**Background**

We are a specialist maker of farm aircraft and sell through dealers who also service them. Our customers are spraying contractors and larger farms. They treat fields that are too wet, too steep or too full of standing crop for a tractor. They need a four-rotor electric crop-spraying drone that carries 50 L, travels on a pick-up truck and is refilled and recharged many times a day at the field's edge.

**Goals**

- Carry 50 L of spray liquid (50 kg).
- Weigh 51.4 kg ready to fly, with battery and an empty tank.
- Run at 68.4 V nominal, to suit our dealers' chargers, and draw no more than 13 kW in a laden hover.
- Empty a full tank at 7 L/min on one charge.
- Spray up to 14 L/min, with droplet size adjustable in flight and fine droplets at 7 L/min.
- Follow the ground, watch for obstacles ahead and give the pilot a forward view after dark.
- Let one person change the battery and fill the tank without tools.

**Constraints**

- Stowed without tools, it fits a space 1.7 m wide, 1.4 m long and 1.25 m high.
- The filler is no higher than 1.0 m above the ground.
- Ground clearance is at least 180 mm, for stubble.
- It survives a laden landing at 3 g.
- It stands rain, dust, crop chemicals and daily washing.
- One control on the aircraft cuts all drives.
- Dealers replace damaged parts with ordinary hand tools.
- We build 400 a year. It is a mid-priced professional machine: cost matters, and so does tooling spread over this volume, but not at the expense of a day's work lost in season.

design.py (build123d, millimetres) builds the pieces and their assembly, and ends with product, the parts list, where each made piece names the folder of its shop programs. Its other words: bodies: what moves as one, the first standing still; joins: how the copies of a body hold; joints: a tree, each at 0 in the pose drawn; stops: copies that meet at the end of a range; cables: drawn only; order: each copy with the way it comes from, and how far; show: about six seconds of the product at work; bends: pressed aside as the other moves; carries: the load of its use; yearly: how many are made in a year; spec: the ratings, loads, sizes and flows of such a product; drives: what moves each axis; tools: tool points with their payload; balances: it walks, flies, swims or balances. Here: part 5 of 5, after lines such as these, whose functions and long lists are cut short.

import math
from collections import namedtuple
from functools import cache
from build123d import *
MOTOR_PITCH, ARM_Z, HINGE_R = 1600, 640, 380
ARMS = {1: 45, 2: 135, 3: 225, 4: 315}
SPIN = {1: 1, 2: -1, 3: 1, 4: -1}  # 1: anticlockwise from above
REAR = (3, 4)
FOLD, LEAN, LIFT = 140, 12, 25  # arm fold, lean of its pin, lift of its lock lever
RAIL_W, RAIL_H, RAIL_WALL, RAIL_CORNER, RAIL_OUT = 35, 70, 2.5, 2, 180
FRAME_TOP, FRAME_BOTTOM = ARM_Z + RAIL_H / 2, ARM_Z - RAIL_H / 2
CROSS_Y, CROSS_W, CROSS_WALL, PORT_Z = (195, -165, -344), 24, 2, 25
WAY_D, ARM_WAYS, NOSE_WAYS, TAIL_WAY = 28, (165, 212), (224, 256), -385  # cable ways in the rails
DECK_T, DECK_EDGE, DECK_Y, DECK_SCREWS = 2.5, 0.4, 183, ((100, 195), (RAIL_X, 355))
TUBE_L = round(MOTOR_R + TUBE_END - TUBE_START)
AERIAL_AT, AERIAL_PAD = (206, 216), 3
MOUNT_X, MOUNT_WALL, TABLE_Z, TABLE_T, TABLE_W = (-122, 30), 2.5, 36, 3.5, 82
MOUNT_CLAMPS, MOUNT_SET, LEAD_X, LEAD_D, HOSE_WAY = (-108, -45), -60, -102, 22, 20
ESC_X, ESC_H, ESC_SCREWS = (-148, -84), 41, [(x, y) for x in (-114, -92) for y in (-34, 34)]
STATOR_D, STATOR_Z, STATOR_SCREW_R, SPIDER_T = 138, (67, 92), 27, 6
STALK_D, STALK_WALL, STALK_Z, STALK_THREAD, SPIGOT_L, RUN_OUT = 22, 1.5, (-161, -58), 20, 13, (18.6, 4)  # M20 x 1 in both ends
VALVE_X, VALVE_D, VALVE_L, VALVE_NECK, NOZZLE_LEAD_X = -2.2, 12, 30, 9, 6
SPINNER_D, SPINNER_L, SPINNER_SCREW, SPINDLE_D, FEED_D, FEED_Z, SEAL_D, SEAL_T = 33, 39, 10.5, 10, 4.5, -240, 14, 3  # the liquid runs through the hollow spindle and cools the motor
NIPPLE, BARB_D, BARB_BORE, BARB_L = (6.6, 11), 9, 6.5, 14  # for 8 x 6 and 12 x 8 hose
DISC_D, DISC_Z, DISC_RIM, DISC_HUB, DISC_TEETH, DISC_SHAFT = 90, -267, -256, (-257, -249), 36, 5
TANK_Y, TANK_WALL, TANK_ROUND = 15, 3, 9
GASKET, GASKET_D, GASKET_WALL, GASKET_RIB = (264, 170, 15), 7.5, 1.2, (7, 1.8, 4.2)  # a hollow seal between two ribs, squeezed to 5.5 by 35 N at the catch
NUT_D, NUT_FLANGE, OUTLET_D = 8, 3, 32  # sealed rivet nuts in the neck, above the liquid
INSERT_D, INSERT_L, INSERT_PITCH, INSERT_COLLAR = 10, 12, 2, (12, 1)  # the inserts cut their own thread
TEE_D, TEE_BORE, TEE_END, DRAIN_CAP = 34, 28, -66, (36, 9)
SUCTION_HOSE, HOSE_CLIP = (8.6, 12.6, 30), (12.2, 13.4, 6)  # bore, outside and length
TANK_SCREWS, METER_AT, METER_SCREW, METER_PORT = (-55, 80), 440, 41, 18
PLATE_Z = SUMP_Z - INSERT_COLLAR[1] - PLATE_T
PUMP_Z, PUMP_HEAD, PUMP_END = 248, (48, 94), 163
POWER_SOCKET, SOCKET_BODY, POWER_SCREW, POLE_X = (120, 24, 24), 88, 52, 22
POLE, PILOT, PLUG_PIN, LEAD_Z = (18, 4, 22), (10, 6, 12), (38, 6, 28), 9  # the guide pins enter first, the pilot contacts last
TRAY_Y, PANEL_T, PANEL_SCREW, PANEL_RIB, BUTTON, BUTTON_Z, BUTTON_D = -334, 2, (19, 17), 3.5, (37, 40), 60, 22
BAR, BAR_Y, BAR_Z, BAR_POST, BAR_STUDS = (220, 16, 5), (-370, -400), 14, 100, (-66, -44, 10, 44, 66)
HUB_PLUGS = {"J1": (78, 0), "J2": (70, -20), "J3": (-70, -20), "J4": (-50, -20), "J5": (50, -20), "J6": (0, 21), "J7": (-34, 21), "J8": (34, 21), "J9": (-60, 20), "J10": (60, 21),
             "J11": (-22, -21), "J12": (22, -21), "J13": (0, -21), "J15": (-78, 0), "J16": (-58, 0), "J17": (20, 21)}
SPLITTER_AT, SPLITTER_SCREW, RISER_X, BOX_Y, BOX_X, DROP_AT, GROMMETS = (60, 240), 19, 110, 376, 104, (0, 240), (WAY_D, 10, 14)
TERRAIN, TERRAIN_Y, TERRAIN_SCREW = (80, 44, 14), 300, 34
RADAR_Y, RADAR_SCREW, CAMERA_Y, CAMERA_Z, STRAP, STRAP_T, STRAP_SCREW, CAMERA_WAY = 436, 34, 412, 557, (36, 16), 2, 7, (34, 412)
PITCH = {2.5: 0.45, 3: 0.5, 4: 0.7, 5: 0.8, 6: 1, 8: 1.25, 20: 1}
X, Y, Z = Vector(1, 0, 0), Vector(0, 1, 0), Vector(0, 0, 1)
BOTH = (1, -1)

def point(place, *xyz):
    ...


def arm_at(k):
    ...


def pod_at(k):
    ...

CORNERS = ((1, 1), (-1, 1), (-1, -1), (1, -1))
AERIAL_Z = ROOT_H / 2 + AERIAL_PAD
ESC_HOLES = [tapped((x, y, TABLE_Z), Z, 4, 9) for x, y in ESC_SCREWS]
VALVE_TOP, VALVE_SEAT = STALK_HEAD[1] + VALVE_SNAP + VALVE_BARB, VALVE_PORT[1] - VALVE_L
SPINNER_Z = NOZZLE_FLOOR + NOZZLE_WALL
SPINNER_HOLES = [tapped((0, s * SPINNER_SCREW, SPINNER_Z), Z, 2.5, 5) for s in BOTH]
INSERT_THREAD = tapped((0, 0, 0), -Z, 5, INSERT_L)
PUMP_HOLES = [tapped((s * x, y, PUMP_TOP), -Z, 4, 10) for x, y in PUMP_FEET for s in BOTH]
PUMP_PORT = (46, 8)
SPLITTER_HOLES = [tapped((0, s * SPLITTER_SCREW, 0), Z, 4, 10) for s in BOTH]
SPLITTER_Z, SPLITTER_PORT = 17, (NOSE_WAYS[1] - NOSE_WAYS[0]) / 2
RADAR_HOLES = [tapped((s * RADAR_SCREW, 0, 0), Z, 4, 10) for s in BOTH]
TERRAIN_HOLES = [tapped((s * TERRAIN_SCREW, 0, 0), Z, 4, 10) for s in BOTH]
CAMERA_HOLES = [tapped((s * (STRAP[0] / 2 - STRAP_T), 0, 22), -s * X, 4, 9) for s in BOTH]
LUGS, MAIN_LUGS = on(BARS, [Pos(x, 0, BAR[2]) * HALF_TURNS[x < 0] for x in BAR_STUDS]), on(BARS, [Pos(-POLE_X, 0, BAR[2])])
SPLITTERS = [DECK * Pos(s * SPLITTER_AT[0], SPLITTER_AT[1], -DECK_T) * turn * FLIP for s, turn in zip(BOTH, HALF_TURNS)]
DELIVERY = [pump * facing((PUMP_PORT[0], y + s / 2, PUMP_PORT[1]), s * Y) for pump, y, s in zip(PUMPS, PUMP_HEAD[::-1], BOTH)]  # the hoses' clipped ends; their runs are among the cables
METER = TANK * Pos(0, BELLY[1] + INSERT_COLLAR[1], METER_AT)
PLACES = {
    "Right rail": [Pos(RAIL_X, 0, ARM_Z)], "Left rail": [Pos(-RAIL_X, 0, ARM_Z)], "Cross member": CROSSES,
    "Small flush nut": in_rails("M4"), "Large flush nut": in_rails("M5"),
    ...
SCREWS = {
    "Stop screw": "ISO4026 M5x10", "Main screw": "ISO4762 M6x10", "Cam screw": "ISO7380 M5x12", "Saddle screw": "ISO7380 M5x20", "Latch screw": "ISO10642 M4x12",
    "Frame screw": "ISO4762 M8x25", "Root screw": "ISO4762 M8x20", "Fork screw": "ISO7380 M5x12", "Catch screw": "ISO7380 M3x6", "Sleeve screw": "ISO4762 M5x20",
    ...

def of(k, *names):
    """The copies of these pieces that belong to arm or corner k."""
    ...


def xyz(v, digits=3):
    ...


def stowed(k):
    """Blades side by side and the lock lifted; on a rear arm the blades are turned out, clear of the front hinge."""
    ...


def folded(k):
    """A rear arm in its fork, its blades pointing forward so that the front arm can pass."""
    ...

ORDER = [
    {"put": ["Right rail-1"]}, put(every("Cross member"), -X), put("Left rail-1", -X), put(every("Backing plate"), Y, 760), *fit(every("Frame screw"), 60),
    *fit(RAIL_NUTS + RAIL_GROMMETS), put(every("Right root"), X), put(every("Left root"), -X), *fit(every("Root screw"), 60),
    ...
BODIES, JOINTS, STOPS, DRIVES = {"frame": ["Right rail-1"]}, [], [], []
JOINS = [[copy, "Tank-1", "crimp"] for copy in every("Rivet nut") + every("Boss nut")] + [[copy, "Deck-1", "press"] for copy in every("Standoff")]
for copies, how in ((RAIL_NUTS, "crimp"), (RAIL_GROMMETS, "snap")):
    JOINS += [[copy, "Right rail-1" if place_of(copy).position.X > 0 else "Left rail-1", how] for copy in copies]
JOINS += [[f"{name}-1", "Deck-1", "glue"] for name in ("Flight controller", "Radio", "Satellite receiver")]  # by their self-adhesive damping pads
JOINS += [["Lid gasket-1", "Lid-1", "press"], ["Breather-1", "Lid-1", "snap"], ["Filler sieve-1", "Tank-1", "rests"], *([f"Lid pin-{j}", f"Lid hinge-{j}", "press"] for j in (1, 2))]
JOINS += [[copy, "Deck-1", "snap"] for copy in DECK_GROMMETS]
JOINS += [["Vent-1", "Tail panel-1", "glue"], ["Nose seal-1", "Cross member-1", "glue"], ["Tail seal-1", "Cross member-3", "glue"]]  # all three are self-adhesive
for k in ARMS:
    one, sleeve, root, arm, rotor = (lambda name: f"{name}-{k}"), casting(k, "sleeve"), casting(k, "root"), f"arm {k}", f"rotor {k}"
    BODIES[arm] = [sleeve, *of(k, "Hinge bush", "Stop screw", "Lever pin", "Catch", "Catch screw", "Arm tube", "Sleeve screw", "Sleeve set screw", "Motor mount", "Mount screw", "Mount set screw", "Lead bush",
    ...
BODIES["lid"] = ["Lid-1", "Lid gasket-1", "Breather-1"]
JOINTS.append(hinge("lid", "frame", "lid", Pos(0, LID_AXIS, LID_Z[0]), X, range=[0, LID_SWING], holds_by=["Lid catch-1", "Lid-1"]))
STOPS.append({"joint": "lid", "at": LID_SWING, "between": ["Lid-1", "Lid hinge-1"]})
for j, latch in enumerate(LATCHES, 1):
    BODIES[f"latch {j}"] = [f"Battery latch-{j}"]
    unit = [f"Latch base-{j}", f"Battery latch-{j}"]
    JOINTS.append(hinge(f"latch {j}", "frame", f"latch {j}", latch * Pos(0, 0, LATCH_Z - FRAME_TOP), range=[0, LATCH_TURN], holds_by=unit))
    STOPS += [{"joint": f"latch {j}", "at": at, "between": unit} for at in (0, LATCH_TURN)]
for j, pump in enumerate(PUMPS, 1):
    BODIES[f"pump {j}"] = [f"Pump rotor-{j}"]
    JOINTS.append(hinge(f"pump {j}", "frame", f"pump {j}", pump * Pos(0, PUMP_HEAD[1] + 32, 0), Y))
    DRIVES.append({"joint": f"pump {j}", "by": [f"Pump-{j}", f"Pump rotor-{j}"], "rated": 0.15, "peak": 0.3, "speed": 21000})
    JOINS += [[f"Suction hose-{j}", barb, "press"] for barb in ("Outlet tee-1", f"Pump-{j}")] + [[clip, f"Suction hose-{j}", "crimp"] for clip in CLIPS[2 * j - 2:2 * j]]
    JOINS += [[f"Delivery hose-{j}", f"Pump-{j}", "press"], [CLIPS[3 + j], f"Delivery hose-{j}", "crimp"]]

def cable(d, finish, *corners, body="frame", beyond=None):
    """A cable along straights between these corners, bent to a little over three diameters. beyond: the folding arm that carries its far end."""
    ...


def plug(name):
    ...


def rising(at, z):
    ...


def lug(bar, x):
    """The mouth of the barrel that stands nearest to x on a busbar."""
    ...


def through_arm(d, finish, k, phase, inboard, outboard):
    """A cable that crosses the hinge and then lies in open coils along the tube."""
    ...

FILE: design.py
def arm_cables(k):
    (sx, sy), pod = CORNERS[k - 1], lambda *p: point(pod_at(k), *p)
    frame = lambda x, y, z: Vector(sx * x, y, ARM_Z + z)
    inside = lambda y, z: [point(arm_at(k), HINGE_R + x, y, z) for x in (-35, 40)]
    front, outer, arm, socket, cables = k not in REAR, RAIL_OUT - 1, f"arm {k}", TABLE_Z + 8, []
    for bar, s, colour in ((0, 1, RED), (1, -1, BLACK)):
        z, y, x = (5 * s, TAIL_WAY + 2.5, 160.5) if front else (3.5 * s, TAIL_WAY - 5, 168.5)
        exit_ = [frame(x, ARM_WAYS[0] - outer + x, z), frame(205, ARM_WAYS[0] + 205 - outer, z)] if front else [frame(x, 2 - ARM_WAYS[1], z), frame(210, 2 - ARM_WAYS[1], z)]
        cables.append(through_arm(6.5, colour, k, 90 * s, [*rising(lug(bar, sx * BAR_STUDS[-2 if front else -1]), 682), frame(122, y, z), frame(x, y, z), *exit_, *inside(0, z)],
                                  [pod(-200, -3.3 * s, 1), pod(LEAD_X + 4, -3.3 * s, 1), pod(LEAD_X + 4, -3.3 * s, socket)]))

    def from_nose(z):
        if front:
            return [frame(170, NOSE_WAYS[0] - 4, z), frame(208, ARM_WAYS[1] - 4, z)]
        lane, out = math.copysign(13, z), outer - ARM_WAYS[0] - 2
        return [frame(168, NOSE_WAYS[1], z), frame(168, 180, lane), frame(168, 100, lane), frame(168, out - 168, z), frame(210, out - 210, z)]

    start, way_in = plug("H" + {1: "J5", 2: "J4", 3: "J3", 4: "J2"}[k]), NOSE_WAYS[not front]
    cables.append(through_arm(4, BLACK, k, 0, [*rising(start, ARM_Z + 7), frame(100, way_in, 7), *from_nose(7), *inside(8, 7)],
                              [pod(-200, 0, 11), pod(LEAD_X - 5, 0, 11), pod(LEAD_X - 5, 0, socket)]))
    z, port = -5, FRAME_BOTTOM - DECK_T - SPLITTER_Z - ARM_Z
    cables.append(through_arm(8, HOSE, k, 180, [frame(SPLITTER_AT[0] + 20, way_in, port), frame(RISER_X + 1, way_in, port), frame(RISER_X + 1, way_in, z), *from_nose(z), *inside(-9, z)],
                              [pod(-200, 0, -9), pod(-90, 0, -9), pod(-50, 0, 3), pod(VALVE_X, 0, 3), pod(VALVE_X, 0, STALK_Z[1] + VALVE_TOP)]))
    top = SPINNER_Z + SPINNER_L
    cables.append(cable(8, HOSE, pod(VALVE_X, 0, STALK_Z[1] + VALVE_SEAT), pod(VALVE_X, 0, -100), pod(0, 0, -135), pod(0, 0, top + NIPPLE[1]), body=arm))
    cables.append(cable(3, BLACK, pod(LEAD_X - 2, 7, socket), pod(LEAD_X - 2, 7, 12), pod(NOZZLE_LEAD_X, 0, 12), pod(NOZZLE_LEAD_X, 0, -100), pod(5.5, 0, -135), pod(5.5, 0, -174), pod(8, 0, top), body=arm))
    return cables + [cable(5.2, BLACK, pod(ESC_X[1], y, 45), pod(-58, y, 45), pod(-58, y, STATOR_Z[0] - 4.5), body=arm) for y in (-9, 0, 9)]


def down_rail(sx, lane):
    """From the tail bay through a rail into the nose, in one of three lanes above the power leads."""
    (x, z), (y, dz) = ((160.5, 14), (164.7, 14), (162.6, 17))[lane], ((-2, 9.7), (-2, -9.7), (9, 0))[lane]
    frame = lambda x, y, z: Vector(sx * x, y, ARM_Z + z)
    nose = NOSE_WAYS[1] + 5, (6, 1.5, 9)[lane]
    return [frame(118, TAIL_WAY + y, dz), frame(x, TAIL_WAY + y, dz), frame(x, -315, z), frame(x, 190, z), frame(x, *nose), frame(125, *nose)]


def to_pump(j, x):
    """Down through the deck and past the flow meter; the rear pump's leads pass over the front pump."""
    drop = [(x, DROP_AT[1] + 4 * (abs(x) > 4), 660), (x, DROP_AT[1] + 4 * (abs(x) > 4), 560)]
    if j == 1:
        return [*drop, (x, 222, PUMP_Z + 15), (x, TANK_Y + PUMP_END, PUMP_Z + 15)]
    return [*drop, (33 - x, 222, PLATE_Z - 6), (33 - x, 20, PLATE_Z - 6), (33 - x, 0, PUMP_Z + 10), (33 - x, TANK_Y - PUMP_HEAD[0], PUMP_Z + 10)]


RED, BLACK, HOSE = "red rubber", "black rubber", "#d8d8d0 plastic"
METER_Y, BOX_FACE = METER.position.Y + 16, BOX_Y - 27
# Supply rails (68.4 V nominal, 78.3 V charged; all that lies on this rail is rated for 100 V)
#   68.4 V, 190 A hovering laden, 660 A for seconds at full thrust: battery with its own fuse and pre-charging main switch, socket (350 A, 700 A for 30 s), two sleeved braids 20 x 3, busbars 16 x 5;
#     from there two 8 AWG silicone leads to each motor controller (48 A hovering, 165 A peak), and three to its stator.
#   68.4 V, 3 A: a 10 A fuse bolted on the plus bar, power board J1; fused outputs J2 and J3 to the two pumps, which have their own drivers.
#   12 V, 0.4 A: a converter of its own on the power board, J5, flight controller; no other load is on it.
#   12 V, 2.3 A: second converter, J4, hub board J1; from there, each through a fuse: radar (J7), camera and lamps (J8), radio (J9), satellite receiver (J10), flow meter (J13), terrain radar (J16).
#   68.4 V, 1.8 A each, 3.4 A peak: the motor controller's own fused output, to the nozzle motor beneath it; the same lead carries the disc's speed signal.
# Signals: hub board J2 to J5 carry throttle, disc speed and CAN to the four controllers, J11 and J12 the pumps' speed, J15 the battery's CAN, J6 and J17 all of them to the flight controller.
# Stop: the latching tail button closes the battery's enable loop through the socket's pilot contacts. Released, it opens the main switch and so cuts every drive.
#   The pilot contacts part first, so that the blades never make or break under load. The motors have no brakes or encoders.
# Liquid: breather, tank, strainer, tee, two pumps, flow meter, two splitters, a drip valve over each nozzle, hollow spindle, disc.
# The long hoses end at the tips of their barbs and leads at their pads; the overlap, ear clips and sealed plugs are not drawn
# Each loom wears a braided sleeve from its tie saddle in the root, over the hinge, into the tube, and plugs into its controller; the sleeve is not drawn
CABLES = [c for k in ARMS for c in arm_cables(k)]
SOCKET_BACK, LEAD_HIGH = CROSS_Y[2] - POWER_SOCKET[1] / 2, FRAME_TOP + LEAD_Z
for bar, s, colour in ((0, 1, RED), (1, -1, BLACK)):
    CABLES += [cable(5, colour, (POLE_X * s, SOCKET_BACK, LEAD_HIGH), *rising(point(MAIN_LUGS[bar], 0, 9.5, 18), LEAD_HIGH)[::-1]),
               cable(2.5, colour, *rising(lug(bar, -10 * s), 655 + 5 * s), *rising(plug("PJ1") + X * (2.5 * s), 655 + 5 * s)[::-1])]  # plus to pin 2, minus to pin 1
CABLES += [
    cable(3, BLACK, (2.5, SOCKET_BACK, LEAD_HIGH), (2.5, -395, LEAD_HIGH), (0, -425, FRAME_BOTTOM + BUTTON_Z), point(PLACES["Power button"][0], 0, 0, -22)),
    cable(3, BLACK, (-2.5, SOCKET_BACK, LEAD_HIGH), (-2.5, -372, LEAD_HIGH), (-20, -378, 700), (-95, -376, 700), *down_rail(-1, 2), *rising(plug("HJ15"), ARM_Z + 9)[::-1]),
    cable(4, BLACK, *rising(plug("PJ4"), 652), *down_rail(1, 0), *rising(plug("HJ1"), ARM_Z + 6)[::-1]),
    cable(4, BLACK, *rising(plug("PJ5"), 652), *down_rail(-1, 0), (-95, 280, 665), (-20, BOX_Y, 665), (-20, BOX_Y, FRAME_BOTTOM + 24)),
    *(cable(4, BLACK, *rising(plug(name), 637), *down_rail(s, 1), (s * 95, 268, 660), *to_pump(j, 5 * s)) for j, s, name in ((1, 1, "PJ3"), (2, -1, "PJ2"))),
    cable(3, BLACK, *rising(plug("HJ12"), 660), *to_pump(1, 1)), cable(3, BLACK, *rising(plug("HJ11"), 660), *to_pump(2, -1)),
    cable(3, BLACK, *rising(plug("HJ13"), 650), (0, DROP_AT[1] - 6, 650), (0, DROP_AT[1] - 6, 570), (0, METER_Y, 530), (0, METER_Y, METER_AT + 30)),
    cable(3, BLACK, *rising(plug("HJ16"), 642), (-8, DROP_AT[1] - 2, 642), (-8, DROP_AT[1] - 2, 588), (-14, TERRAIN_Y - TERRAIN[1] / 2, 595)),
    *(cable(3, BLACK, *rising(plug(name), 640), (x, BOX_FACE - 10, 640), (x, BOX_FACE - 10, FRAME_BOTTOM + 10), (x, BOX_FACE, FRAME_BOTTOM + 10)) for name, x in (("HJ9", -BOX_X), ("HJ10", BOX_X))),
    *(cable(4, BLACK, *rising(plug(name), 655), (HUB_PLUGS[name[1:]][0], BOX_Y, 655), (HUB_PLUGS[name[1:]][0], BOX_Y, FRAME_BOTTOM + 24)) for name in ("HJ6", "HJ17")),
    cable(4, BLACK, *rising(plug("HJ7"), 655), (-30, RADAR_Y - 11, 655)),
    cable(4, BLACK, *rising(plug("HJ8"), 650), (*CAMERA_WAY, 650), (*CAMERA_WAY, CAMERA_Z + 15)),
    *(cable(2.5, BLACK, (s * AERIAL_AT[0], AERIAL_AT[1], ARM_Z + z * (AERIAL_Z - 8)), (s * AERIAL_AT[0], AERIAL_AT[1], ARM_Z + z), (s * 170, ARM_WAYS[1] + 6, ARM_Z + z), (s * 125, NOSE_WAYS[0] + 9, ARM_Z + z),
            (s * 112, 300, 668), (z * BOX_X + 8 * s, BOX_Y, 668), (z * BOX_X + 8 * s, BOX_Y, FRAME_BOTTOM + 20)) for s, z in CORNERS),
    cable(12, HOSE, point(DELIVERY[0], 0, 0, SUCTION_HOSE[2]), (PUMP_PORT[0], METER_Y, PUMP_Z + PUMP_PORT[1]), (PUMP_PORT[0], METER_Y, 320), (METER_PORT, METER_Y, 382), (METER_PORT, METER_Y, METER_AT - 42)),
    cable(12, HOSE, point(DELIVERY[1], 0, 0, SUCTION_HOSE[2]), (-PUMP_PORT[0], 8, PUMP_Z + PUMP_PORT[1]), (-36, 56, PLATE_Z - 7), (-36, METER_Y, PLATE_Z - 7), (-36, METER_Y, 335),
          (-METER_PORT, METER_Y, 382), (-METER_PORT, METER_Y, METER_AT - 42)),
    *(cable(12, HOSE, (s * METER_PORT, METER_Y, METER_AT + 42), (s * METER_PORT, METER_Y, METER_AT + 64),
            *rising(point(at, 0, 0, SPLITTER_Z + 7 + BARB_L), METER_AT + 102)[::-1]) for s, at in zip(BOTH, SPLITTERS)),
]


def made(name, material, finish, **more):
    return name, {"folder": name.lower().replace(" ", "_"), "material": material, "finish": finish, **more}


def bought(name, what, finish=None, grams=None, **more):
    return name, {"bought": what, **({"finish": finish, "grams": grams} if finish else {}), **more}


def thread(d, pitch, a, b, male=False):
    return {"male": male, "d": d, "pitch": pitch, "from": xyz(a), "to": xyz(b)}


def threads(holes):
    return [thread(h.d, PITCH[h.d], h.at, h.at + h.along * h.depth) for h in holes]


AL, SHEET, CAST, NYLON, SPRING = "aluminium 6061-T6", "aluminium 5052-H32", "aluminium A356", "PA6-GF30", "stainless spring steel 301"
ANODISED, COATED, DARK, YELLOW = "#262628 anodised", "#2c2c2e paint", "#242426 plastic", "#f2e81e plastic"
PUMP = "brushless motor 68 V 60 W with driver and diaphragm pump head, 8 L/min"
SPINNER = "sealed hollow-spindle brushless motor 33 x 39, 68 V 100 W 12000 rpm, with driver and speed input"
OUTRUNNER = "frameless outrunner motor 138 x 25, 50 rpm/V, 68 V 4600 W"
SOCKET = "floating two-pole blade connector with pilot contacts, 100 V 350 A, 700 A for 30 s"
QUARTER_TURN = "stainless quarter-turn latch with two stops and a sprung ball detent at each"
STUD = [thread(8, 1.25, (0, 0, 0), (0, 0, -8), True)]
PIECES = dict([
    *(made(name, AL, ANODISED) for name in ("Right rail", "Left rail", "Cross member", "Backing plate", "Lock lever", "Motor mount", "Motor base", "Rotor cap", "Hub", "Hub top", "Stalk", "Stalk head",
                                           "Skid", "Leg socket", "Collar", "Brace end", "Brace", "Lid hinge")),
    *(made(name, CAST, COATED) for name in ("Right root", "Left root", "Right sleeve", "Left sleeve")),
    *(made(name, SHEET, ANODISED) for name in ("Deck", "Pump plate", "Camera strap", "Tail panel", "Nozzle flange")),
    *(made(name, NYLON, DARK) for name in ("Fork", "Nozzle cap", "Nozzle housing", "Tail tray")),
    made("Pod shell", "ASA", DARK), made("Pod shoulder", "ASA", DARK), made("Nose cover", "ASA", YELLOW), made("Tail cover", "ASA", YELLOW),
    made("Tank", "HDPE", "#dcdcda plastic"), made("Lid", "PP", DARK), made("Disc", "acetal (POM)", DARK), made("Battery guide", "acetal (POM)", DARK),
    made("Nose seal", "foam", BLACK), made("Tail seal", "foam", BLACK), made("Foot sleeve", "rubber EPDM", BLACK), made("Fork lip", "rubber EPDM", BLACK), made("Nozzle damper", "rubber EPDM", BLACK),
    made("Catch", SPRING, "blackened steel", flexible=True), made("Lid catch", SPRING, "blackened steel", flexible=True),
    *(made(name, "stainless steel 420", "stainless steel") for name in ("Hinge pin", "Lock cam", "Motor shaft")), made("Rotor ring", "mild steel S235", COATED),
    made("Bearing spacer", "stainless steel 303", "stainless steel"), made("Busbar", "copper", "copper"), made("Power board", "FR4", "green plastic"), made("Hub board", "FR4", "green plastic"),
    *(bought(name, what + " stainless") for name, what in SCREWS.items()),
    bought("Bearing outer ring", "BEARING 6003"), bought("Bearing inner ring", "BEARING 6003"), bought("Pin clip", "DIN6799 9"), bought("Standoff", "STANDOFF M3x8"),
    bought("Lock roller", "hardened stainless dowel pin ISO 8734 8 x 20", "stainless steel", 7.8), bought("Lever pin", "ISO2338 6x50"), bought("Lid pin", "ISO2338 4x50"),
    bought("Collar nut", "ISO7040 M5 stainless"), bought("Disc nut", "ISO7040 M5 stainless"), bought("Panel nut", "ISO4032 M4 stainless"),
    *(bought(f"{size} grommet", f"EPDM grommet for a {hole} mm hole", BLACK, hole / 10, material="rubber EPDM") for size, hole in zip(("Large", "Small", "Hose"), GROMMETS)),
    bought("Strap nut", "ISO4032 M4 stainless"), bought("Latch base", QUARTER_TURN, "blackened steel", 17), bought("Battery latch", QUARTER_TURN, "blackened steel", 14),
    bought("Arm tube", f"carbon-fibre tube 50 x 44, 135 GPa, ground to h7, cut to {TUBE_L} and drilled by its maker", "#1c1c1e paint", 476),
    bought("Tank screw", "stainless shoulder screw 6 x 10, M5", "stainless steel", 5, threads=[thread(5, 0.8, (0, 0, 0), (0, 0, -8), True)]),
    bought("Tank insert", "self-tapping stainless insert for soft plastics, with collar, M5, 10 x 12", "stainless steel", 4.5,
           threads=[*threads([INSERT_THREAD]), thread(INSERT_D, -INSERT_PITCH, (0, 0, -INSERT_COLLAR[1]), (0, 0, -INSERT_L), True)]),
    *(bought(name, "stainless washer DIN 7349, 5.3 x 15 x 2", "stainless steel", 2.4) for name in ("Tank washer", "Fork washer")),
    bought("Boss nut", "stainless rivet nut M4, small countersunk head", "stainless steel", 2, threads=[thread(4, PITCH[4], (0, 0, -4), (0, 0, -11))]),
    bought("Loom saddle", "cable-tie saddle with M5 thread, nylon", DARK, 1.5, threads=[thread(5, 0.8, (0, 0, 0), (0, 0, 7))]),
    bought("Lid gasket", "hollow sponge seal 7.5 x 1.2, EPDM, joined to a ring", BLACK, 12, material="rubber EPDM", tube=GASKET_D), bought("Vent", "self-adhesive membrane vent 22 x 12", DARK, 0.5),
    bought("Bearing wave spring", "wave spring for a 35 mm bearing, 28 x 34.5, 3 high when free, 80 N at 1.5", "steel", 1.2),
    bought("Blade spring", "stainless disc spring DIN 2093 C 28, 1.8 high when free", "stainless steel", 2.9),
    bought("Lead bush", "EPDM cable sleeve for a 22 mm hole, 17 long", BLACK, 2, material="rubber EPDM"), bought("Stalk bush", "EPDM cable sleeve for a 4 mm hole, 7 long", BLACK, 0.1, material="rubber EPDM"),
    bought("Delivery hose", "fabric-reinforced hose 12 x 8, EPDM", BLACK, 3, material="rubber EPDM"),
    bought("Suction hose", "fabric-reinforced hose 12 x 8, EPDM, 30 long", BLACK, 3, material="rubber EPDM"), bought("Hose clip", "stainless ear clip for 12 mm hose", "stainless steel", 1.2),
    *(bought(f"{size} flush nut", f"stainless rivet nut M{m}, small countersunk head", "stainless steel", m / 2, threads=[thread(m, PITCH[m], (0, 0, -4), (0, 0, -2 * m - 3))])
      for size, m in (("Small", 4), ("Large", 5))),
    bought("Breather", "duckbill vent valve for a 12 mm hole, FKM", BLACK, 2, material="rubber FKM"),
    bought("Hinge bush", "flanged plain bush 12 x 14 x 17, PTFE-lined bronze", "bronze", 6.5), bought("Shaft washer", "stainless washer 8.4 x 22 x 2", "stainless steel", 5),
    bought("Leg pin", "stainless spring pin ISO 8752 6 x 40", "stainless steel", 5), bought("Brace pin", "stainless spring pin ISO 8752 4 x 22", "stainless steel", 1.3),
    bought("Blade sleeve", "stainless spacer sleeve 8.2 x 14 x 21.2", "stainless steel", 17), bought("Blade washer", "thrust washer 14 x 38 x 1, steel with a PTFE lining", "steel", 6.5),
    bought("CCW blade", "folding propeller blade 54 x 20 inch, CCW, carbon-filled nylon", "#47474a plastic", 230, material=NYLON),
    bought("CW blade", "folding propeller blade 54 x 20 inch, CW, carbon-filled nylon", "#47474a plastic", 230, material=NYLON),
    bought("Stator", OUTRUNNER, "copper", 1250), bought("Magnet ring", OUTRUNNER, "nickel", 270),
    bought("Motor controller", "potted field-oriented motor controller 100 V 200 A, CAN and PWM, with a fused 6 A output and speed signal for the nozzle", ANODISED, 380, threads=threads(ESC_HOLES)),
    bought("Nozzle motor", SPINNER, "steel", 130, threads=threads(SPINNER_HOLES)), bought("Nozzle pillar", "aluminium spacer sleeve 3.2 x 5 x 25, black", ANODISED, 0.8),
    bought("Nozzle spindle", SPINNER, "stainless steel", 30, threads=[thread(5, 0.8, (0, 0, DISC_HUB[0] + 1.5), (0, 0, DISC_Z + 2.5), True)]),
    bought("Spindle seal", "shaft seal 10 x 14 x 3 FKM", BLACK, 0.4, material="rubber FKM"), bought("Drip valve", "snap-in check valve, barb for 8 x 6 hose to 8 mm push-in, opens at 0.5 bar", DARK, 5),
    bought("Rivet nut", "closed-end stainless rivet nut M5 with sealing ring", "stainless steel", 6, threads=[thread(5, 0.8, (0, 0, NUT_FLANGE), (0, 0, -10))]),
    bought("Pump", PUMP, DARK, 600, threads=threads(PUMP_HOLES)), bought("Pump rotor", PUMP, "steel", 85),
    bought("Outlet screw", "hollow tank screw M30, PP", DARK, 12, threads=[thread(30, 2, (0, 0, 0), (0, 0, -16), True)]),

    bought("Outlet strainer", "drain cap M28 with seal and 50 mesh strainer, PP", DARK, 15, threads=[thread(28, 2, (0, 0, TEE_END), (0, 0, TEE_END + 10), True)]),
    bought("Outlet tee", "strainer tee M30 to 2 x 12 mm, PP", DARK, 28, threads=[thread(30, 2, (0, 0, -2), (0, 0, -19)), thread(28, 2, (0, 0, TEE_END), (0, 0, TEE_END + 14))]),
    bought("Outlet washer", "flat seal 30 x 42 x 2.5 EPDM", BLACK, 2, material="rubber EPDM"), bought("Filler sieve", "filler sieve 250 x 155, PP", DARK, 85),
    bought("Flow meter", "two-channel flow meter 12 V, 12 mm", DARK, 110), bought("Splitter", "manifold, 12 mm hose barb to 2 x 8 mm push-in", DARK, 35, threads=threads(SPLITTER_HOLES)),
    bought("Battery", "lithium battery 18S 68.4 V 30 Ah, 700 A peak, with fuse, protection, thermistor, CAN and a pre-charging main switch", "#1f1f21 plastic", 13500),
    bought("Power socket", SOCKET, DARK, 70), bought("Socket contact", SOCKET, "copper", 35), bought("Pilot contact", SOCKET, DARK, 4),
    bought("Cable lug", "copper flag lug M5, 10 mm2, with insulating boot", "tin", 5), bought("Main lug", "copper end piece M6 for braid 20 x 3, with insulating boot", "tin", 16),
    bought("Feed fuse", "bolt-on fuse M5, 100 V 10 A", DARK, 8),
    bought("Power button", "sealed latching push button 22 mm, make contact", "#48484b plastic", 25, threads=[thread(22, 1, (0, 0, 0), (0, 0, -14), True)]),
    bought("Button nut", "panel nut M22 x 1", DARK, 3, threads=[thread(22, 1, (0, 0, 0), (0, 0, 4))]),
    bought("Flight controller", "flight controller 12 V 4 W", ANODISED, 90), bought("Radio", "radio and video link 12 V 6 W", ANODISED, 70), bought("Satellite receiver", "RTK receiver 12 V 2 W", ANODISED, 60),
    bought("Radar", "obstacle radar 12 V 3 W", "#343437 plastic", 150, threads=threads(RADAR_HOLES)), bought("Camera", "camera with two lamps 12 V 10 W", DARK, 110, threads=threads(CAMERA_HOLES)),
    bought("Terrain radar", "sealed radar altimeter 12 V 2 W", "#343437 plastic", 60, threads=threads(TERRAIN_HOLES)),
    bought("Satellite aerial", "helical RTK aerial, M8 stud", DARK, 35, threads=STUD), bought("Whip aerial", "whip aerial 2.4 GHz, M8 stud", DARK, 15, threads=STUD),
])


TURNS = 3


def after_flight(pose, arms, turns=TURNS):
    return {name: value + SPIN[k] * 360 * turns * name.startswith("rotor") for k in arms for name, value in pose(k).items()}


def running(turns):
    return {**{f"rotor {k}": SPIN[k] * 360 * turns for k in ARMS}, **{f"disc {k}": 720 * turns for k in ARMS}, "pump 1": 360 * turns, "pump 2": 360 * turns}


product = {
    "name": "Four-rotor 50 L crop-spraying drone",
    "yearly": 400,
    "pieces": PIECES,
    "bodies": BODIES,
    "joins": JOINS,
    "joints": JOINTS,
    "stops": STOPS,
    "bends": [[f"Catch-{k}", f"Lock lever-{k}"] for k in ARMS] + [[lip, f"Arm tube-{5 - k}"] for k in ARMS for lip in of(k, "Fork lip")] + [["Lid catch-1", "Lid-1"]],
    "drives": DRIVES,
    "tools": [{"on": "Tank-1", "at": [0, TANK_Y, FRAME_BOTTOM], "payload_kg": 50}],
    "balances": True,  # it flies
    "carries": [{"on": ["Tank-1"], "newtons": 490}],
    "cables": CABLES,
    "order": ORDER,
    "show": [{"move": {"lid": 100}, "seconds": 0.6}, {"move": {"lid": 0}, "seconds": 0.5},
             {"move": running(TURNS), "seconds": 2.5, "steady": True},
             {"move": after_flight(stowed, ARMS), "seconds": 0.8}, {"move": after_flight(folded, REAR), "seconds": 1},
             {"move": {f"fold {k}": FOLD for k in ARMS if k not in REAR}, "seconds": 1},
             {"move": {**after_flight(stowed, REAR, TURNS + 1), **{f"lock {k}": 0 for k in ARMS}}, "seconds": 0.6}],
    "spec": {"grams": 51400, "volts": 68.4, "watts": 13000,
             "loads": [{"on": f"Motor base-{k}", "newtons": 580, "way": [0, 0, 1]} for k in (1, 3)],  # peak thrust, on a front and a rear arm
             "flows": [{"of": "water", "bar": 0.06, "in": [0, TANK_Y, FRAME_BOTTOM], "out": [0, TANK_Y + 20, PUMP_Z], "bore": 6}]},
}
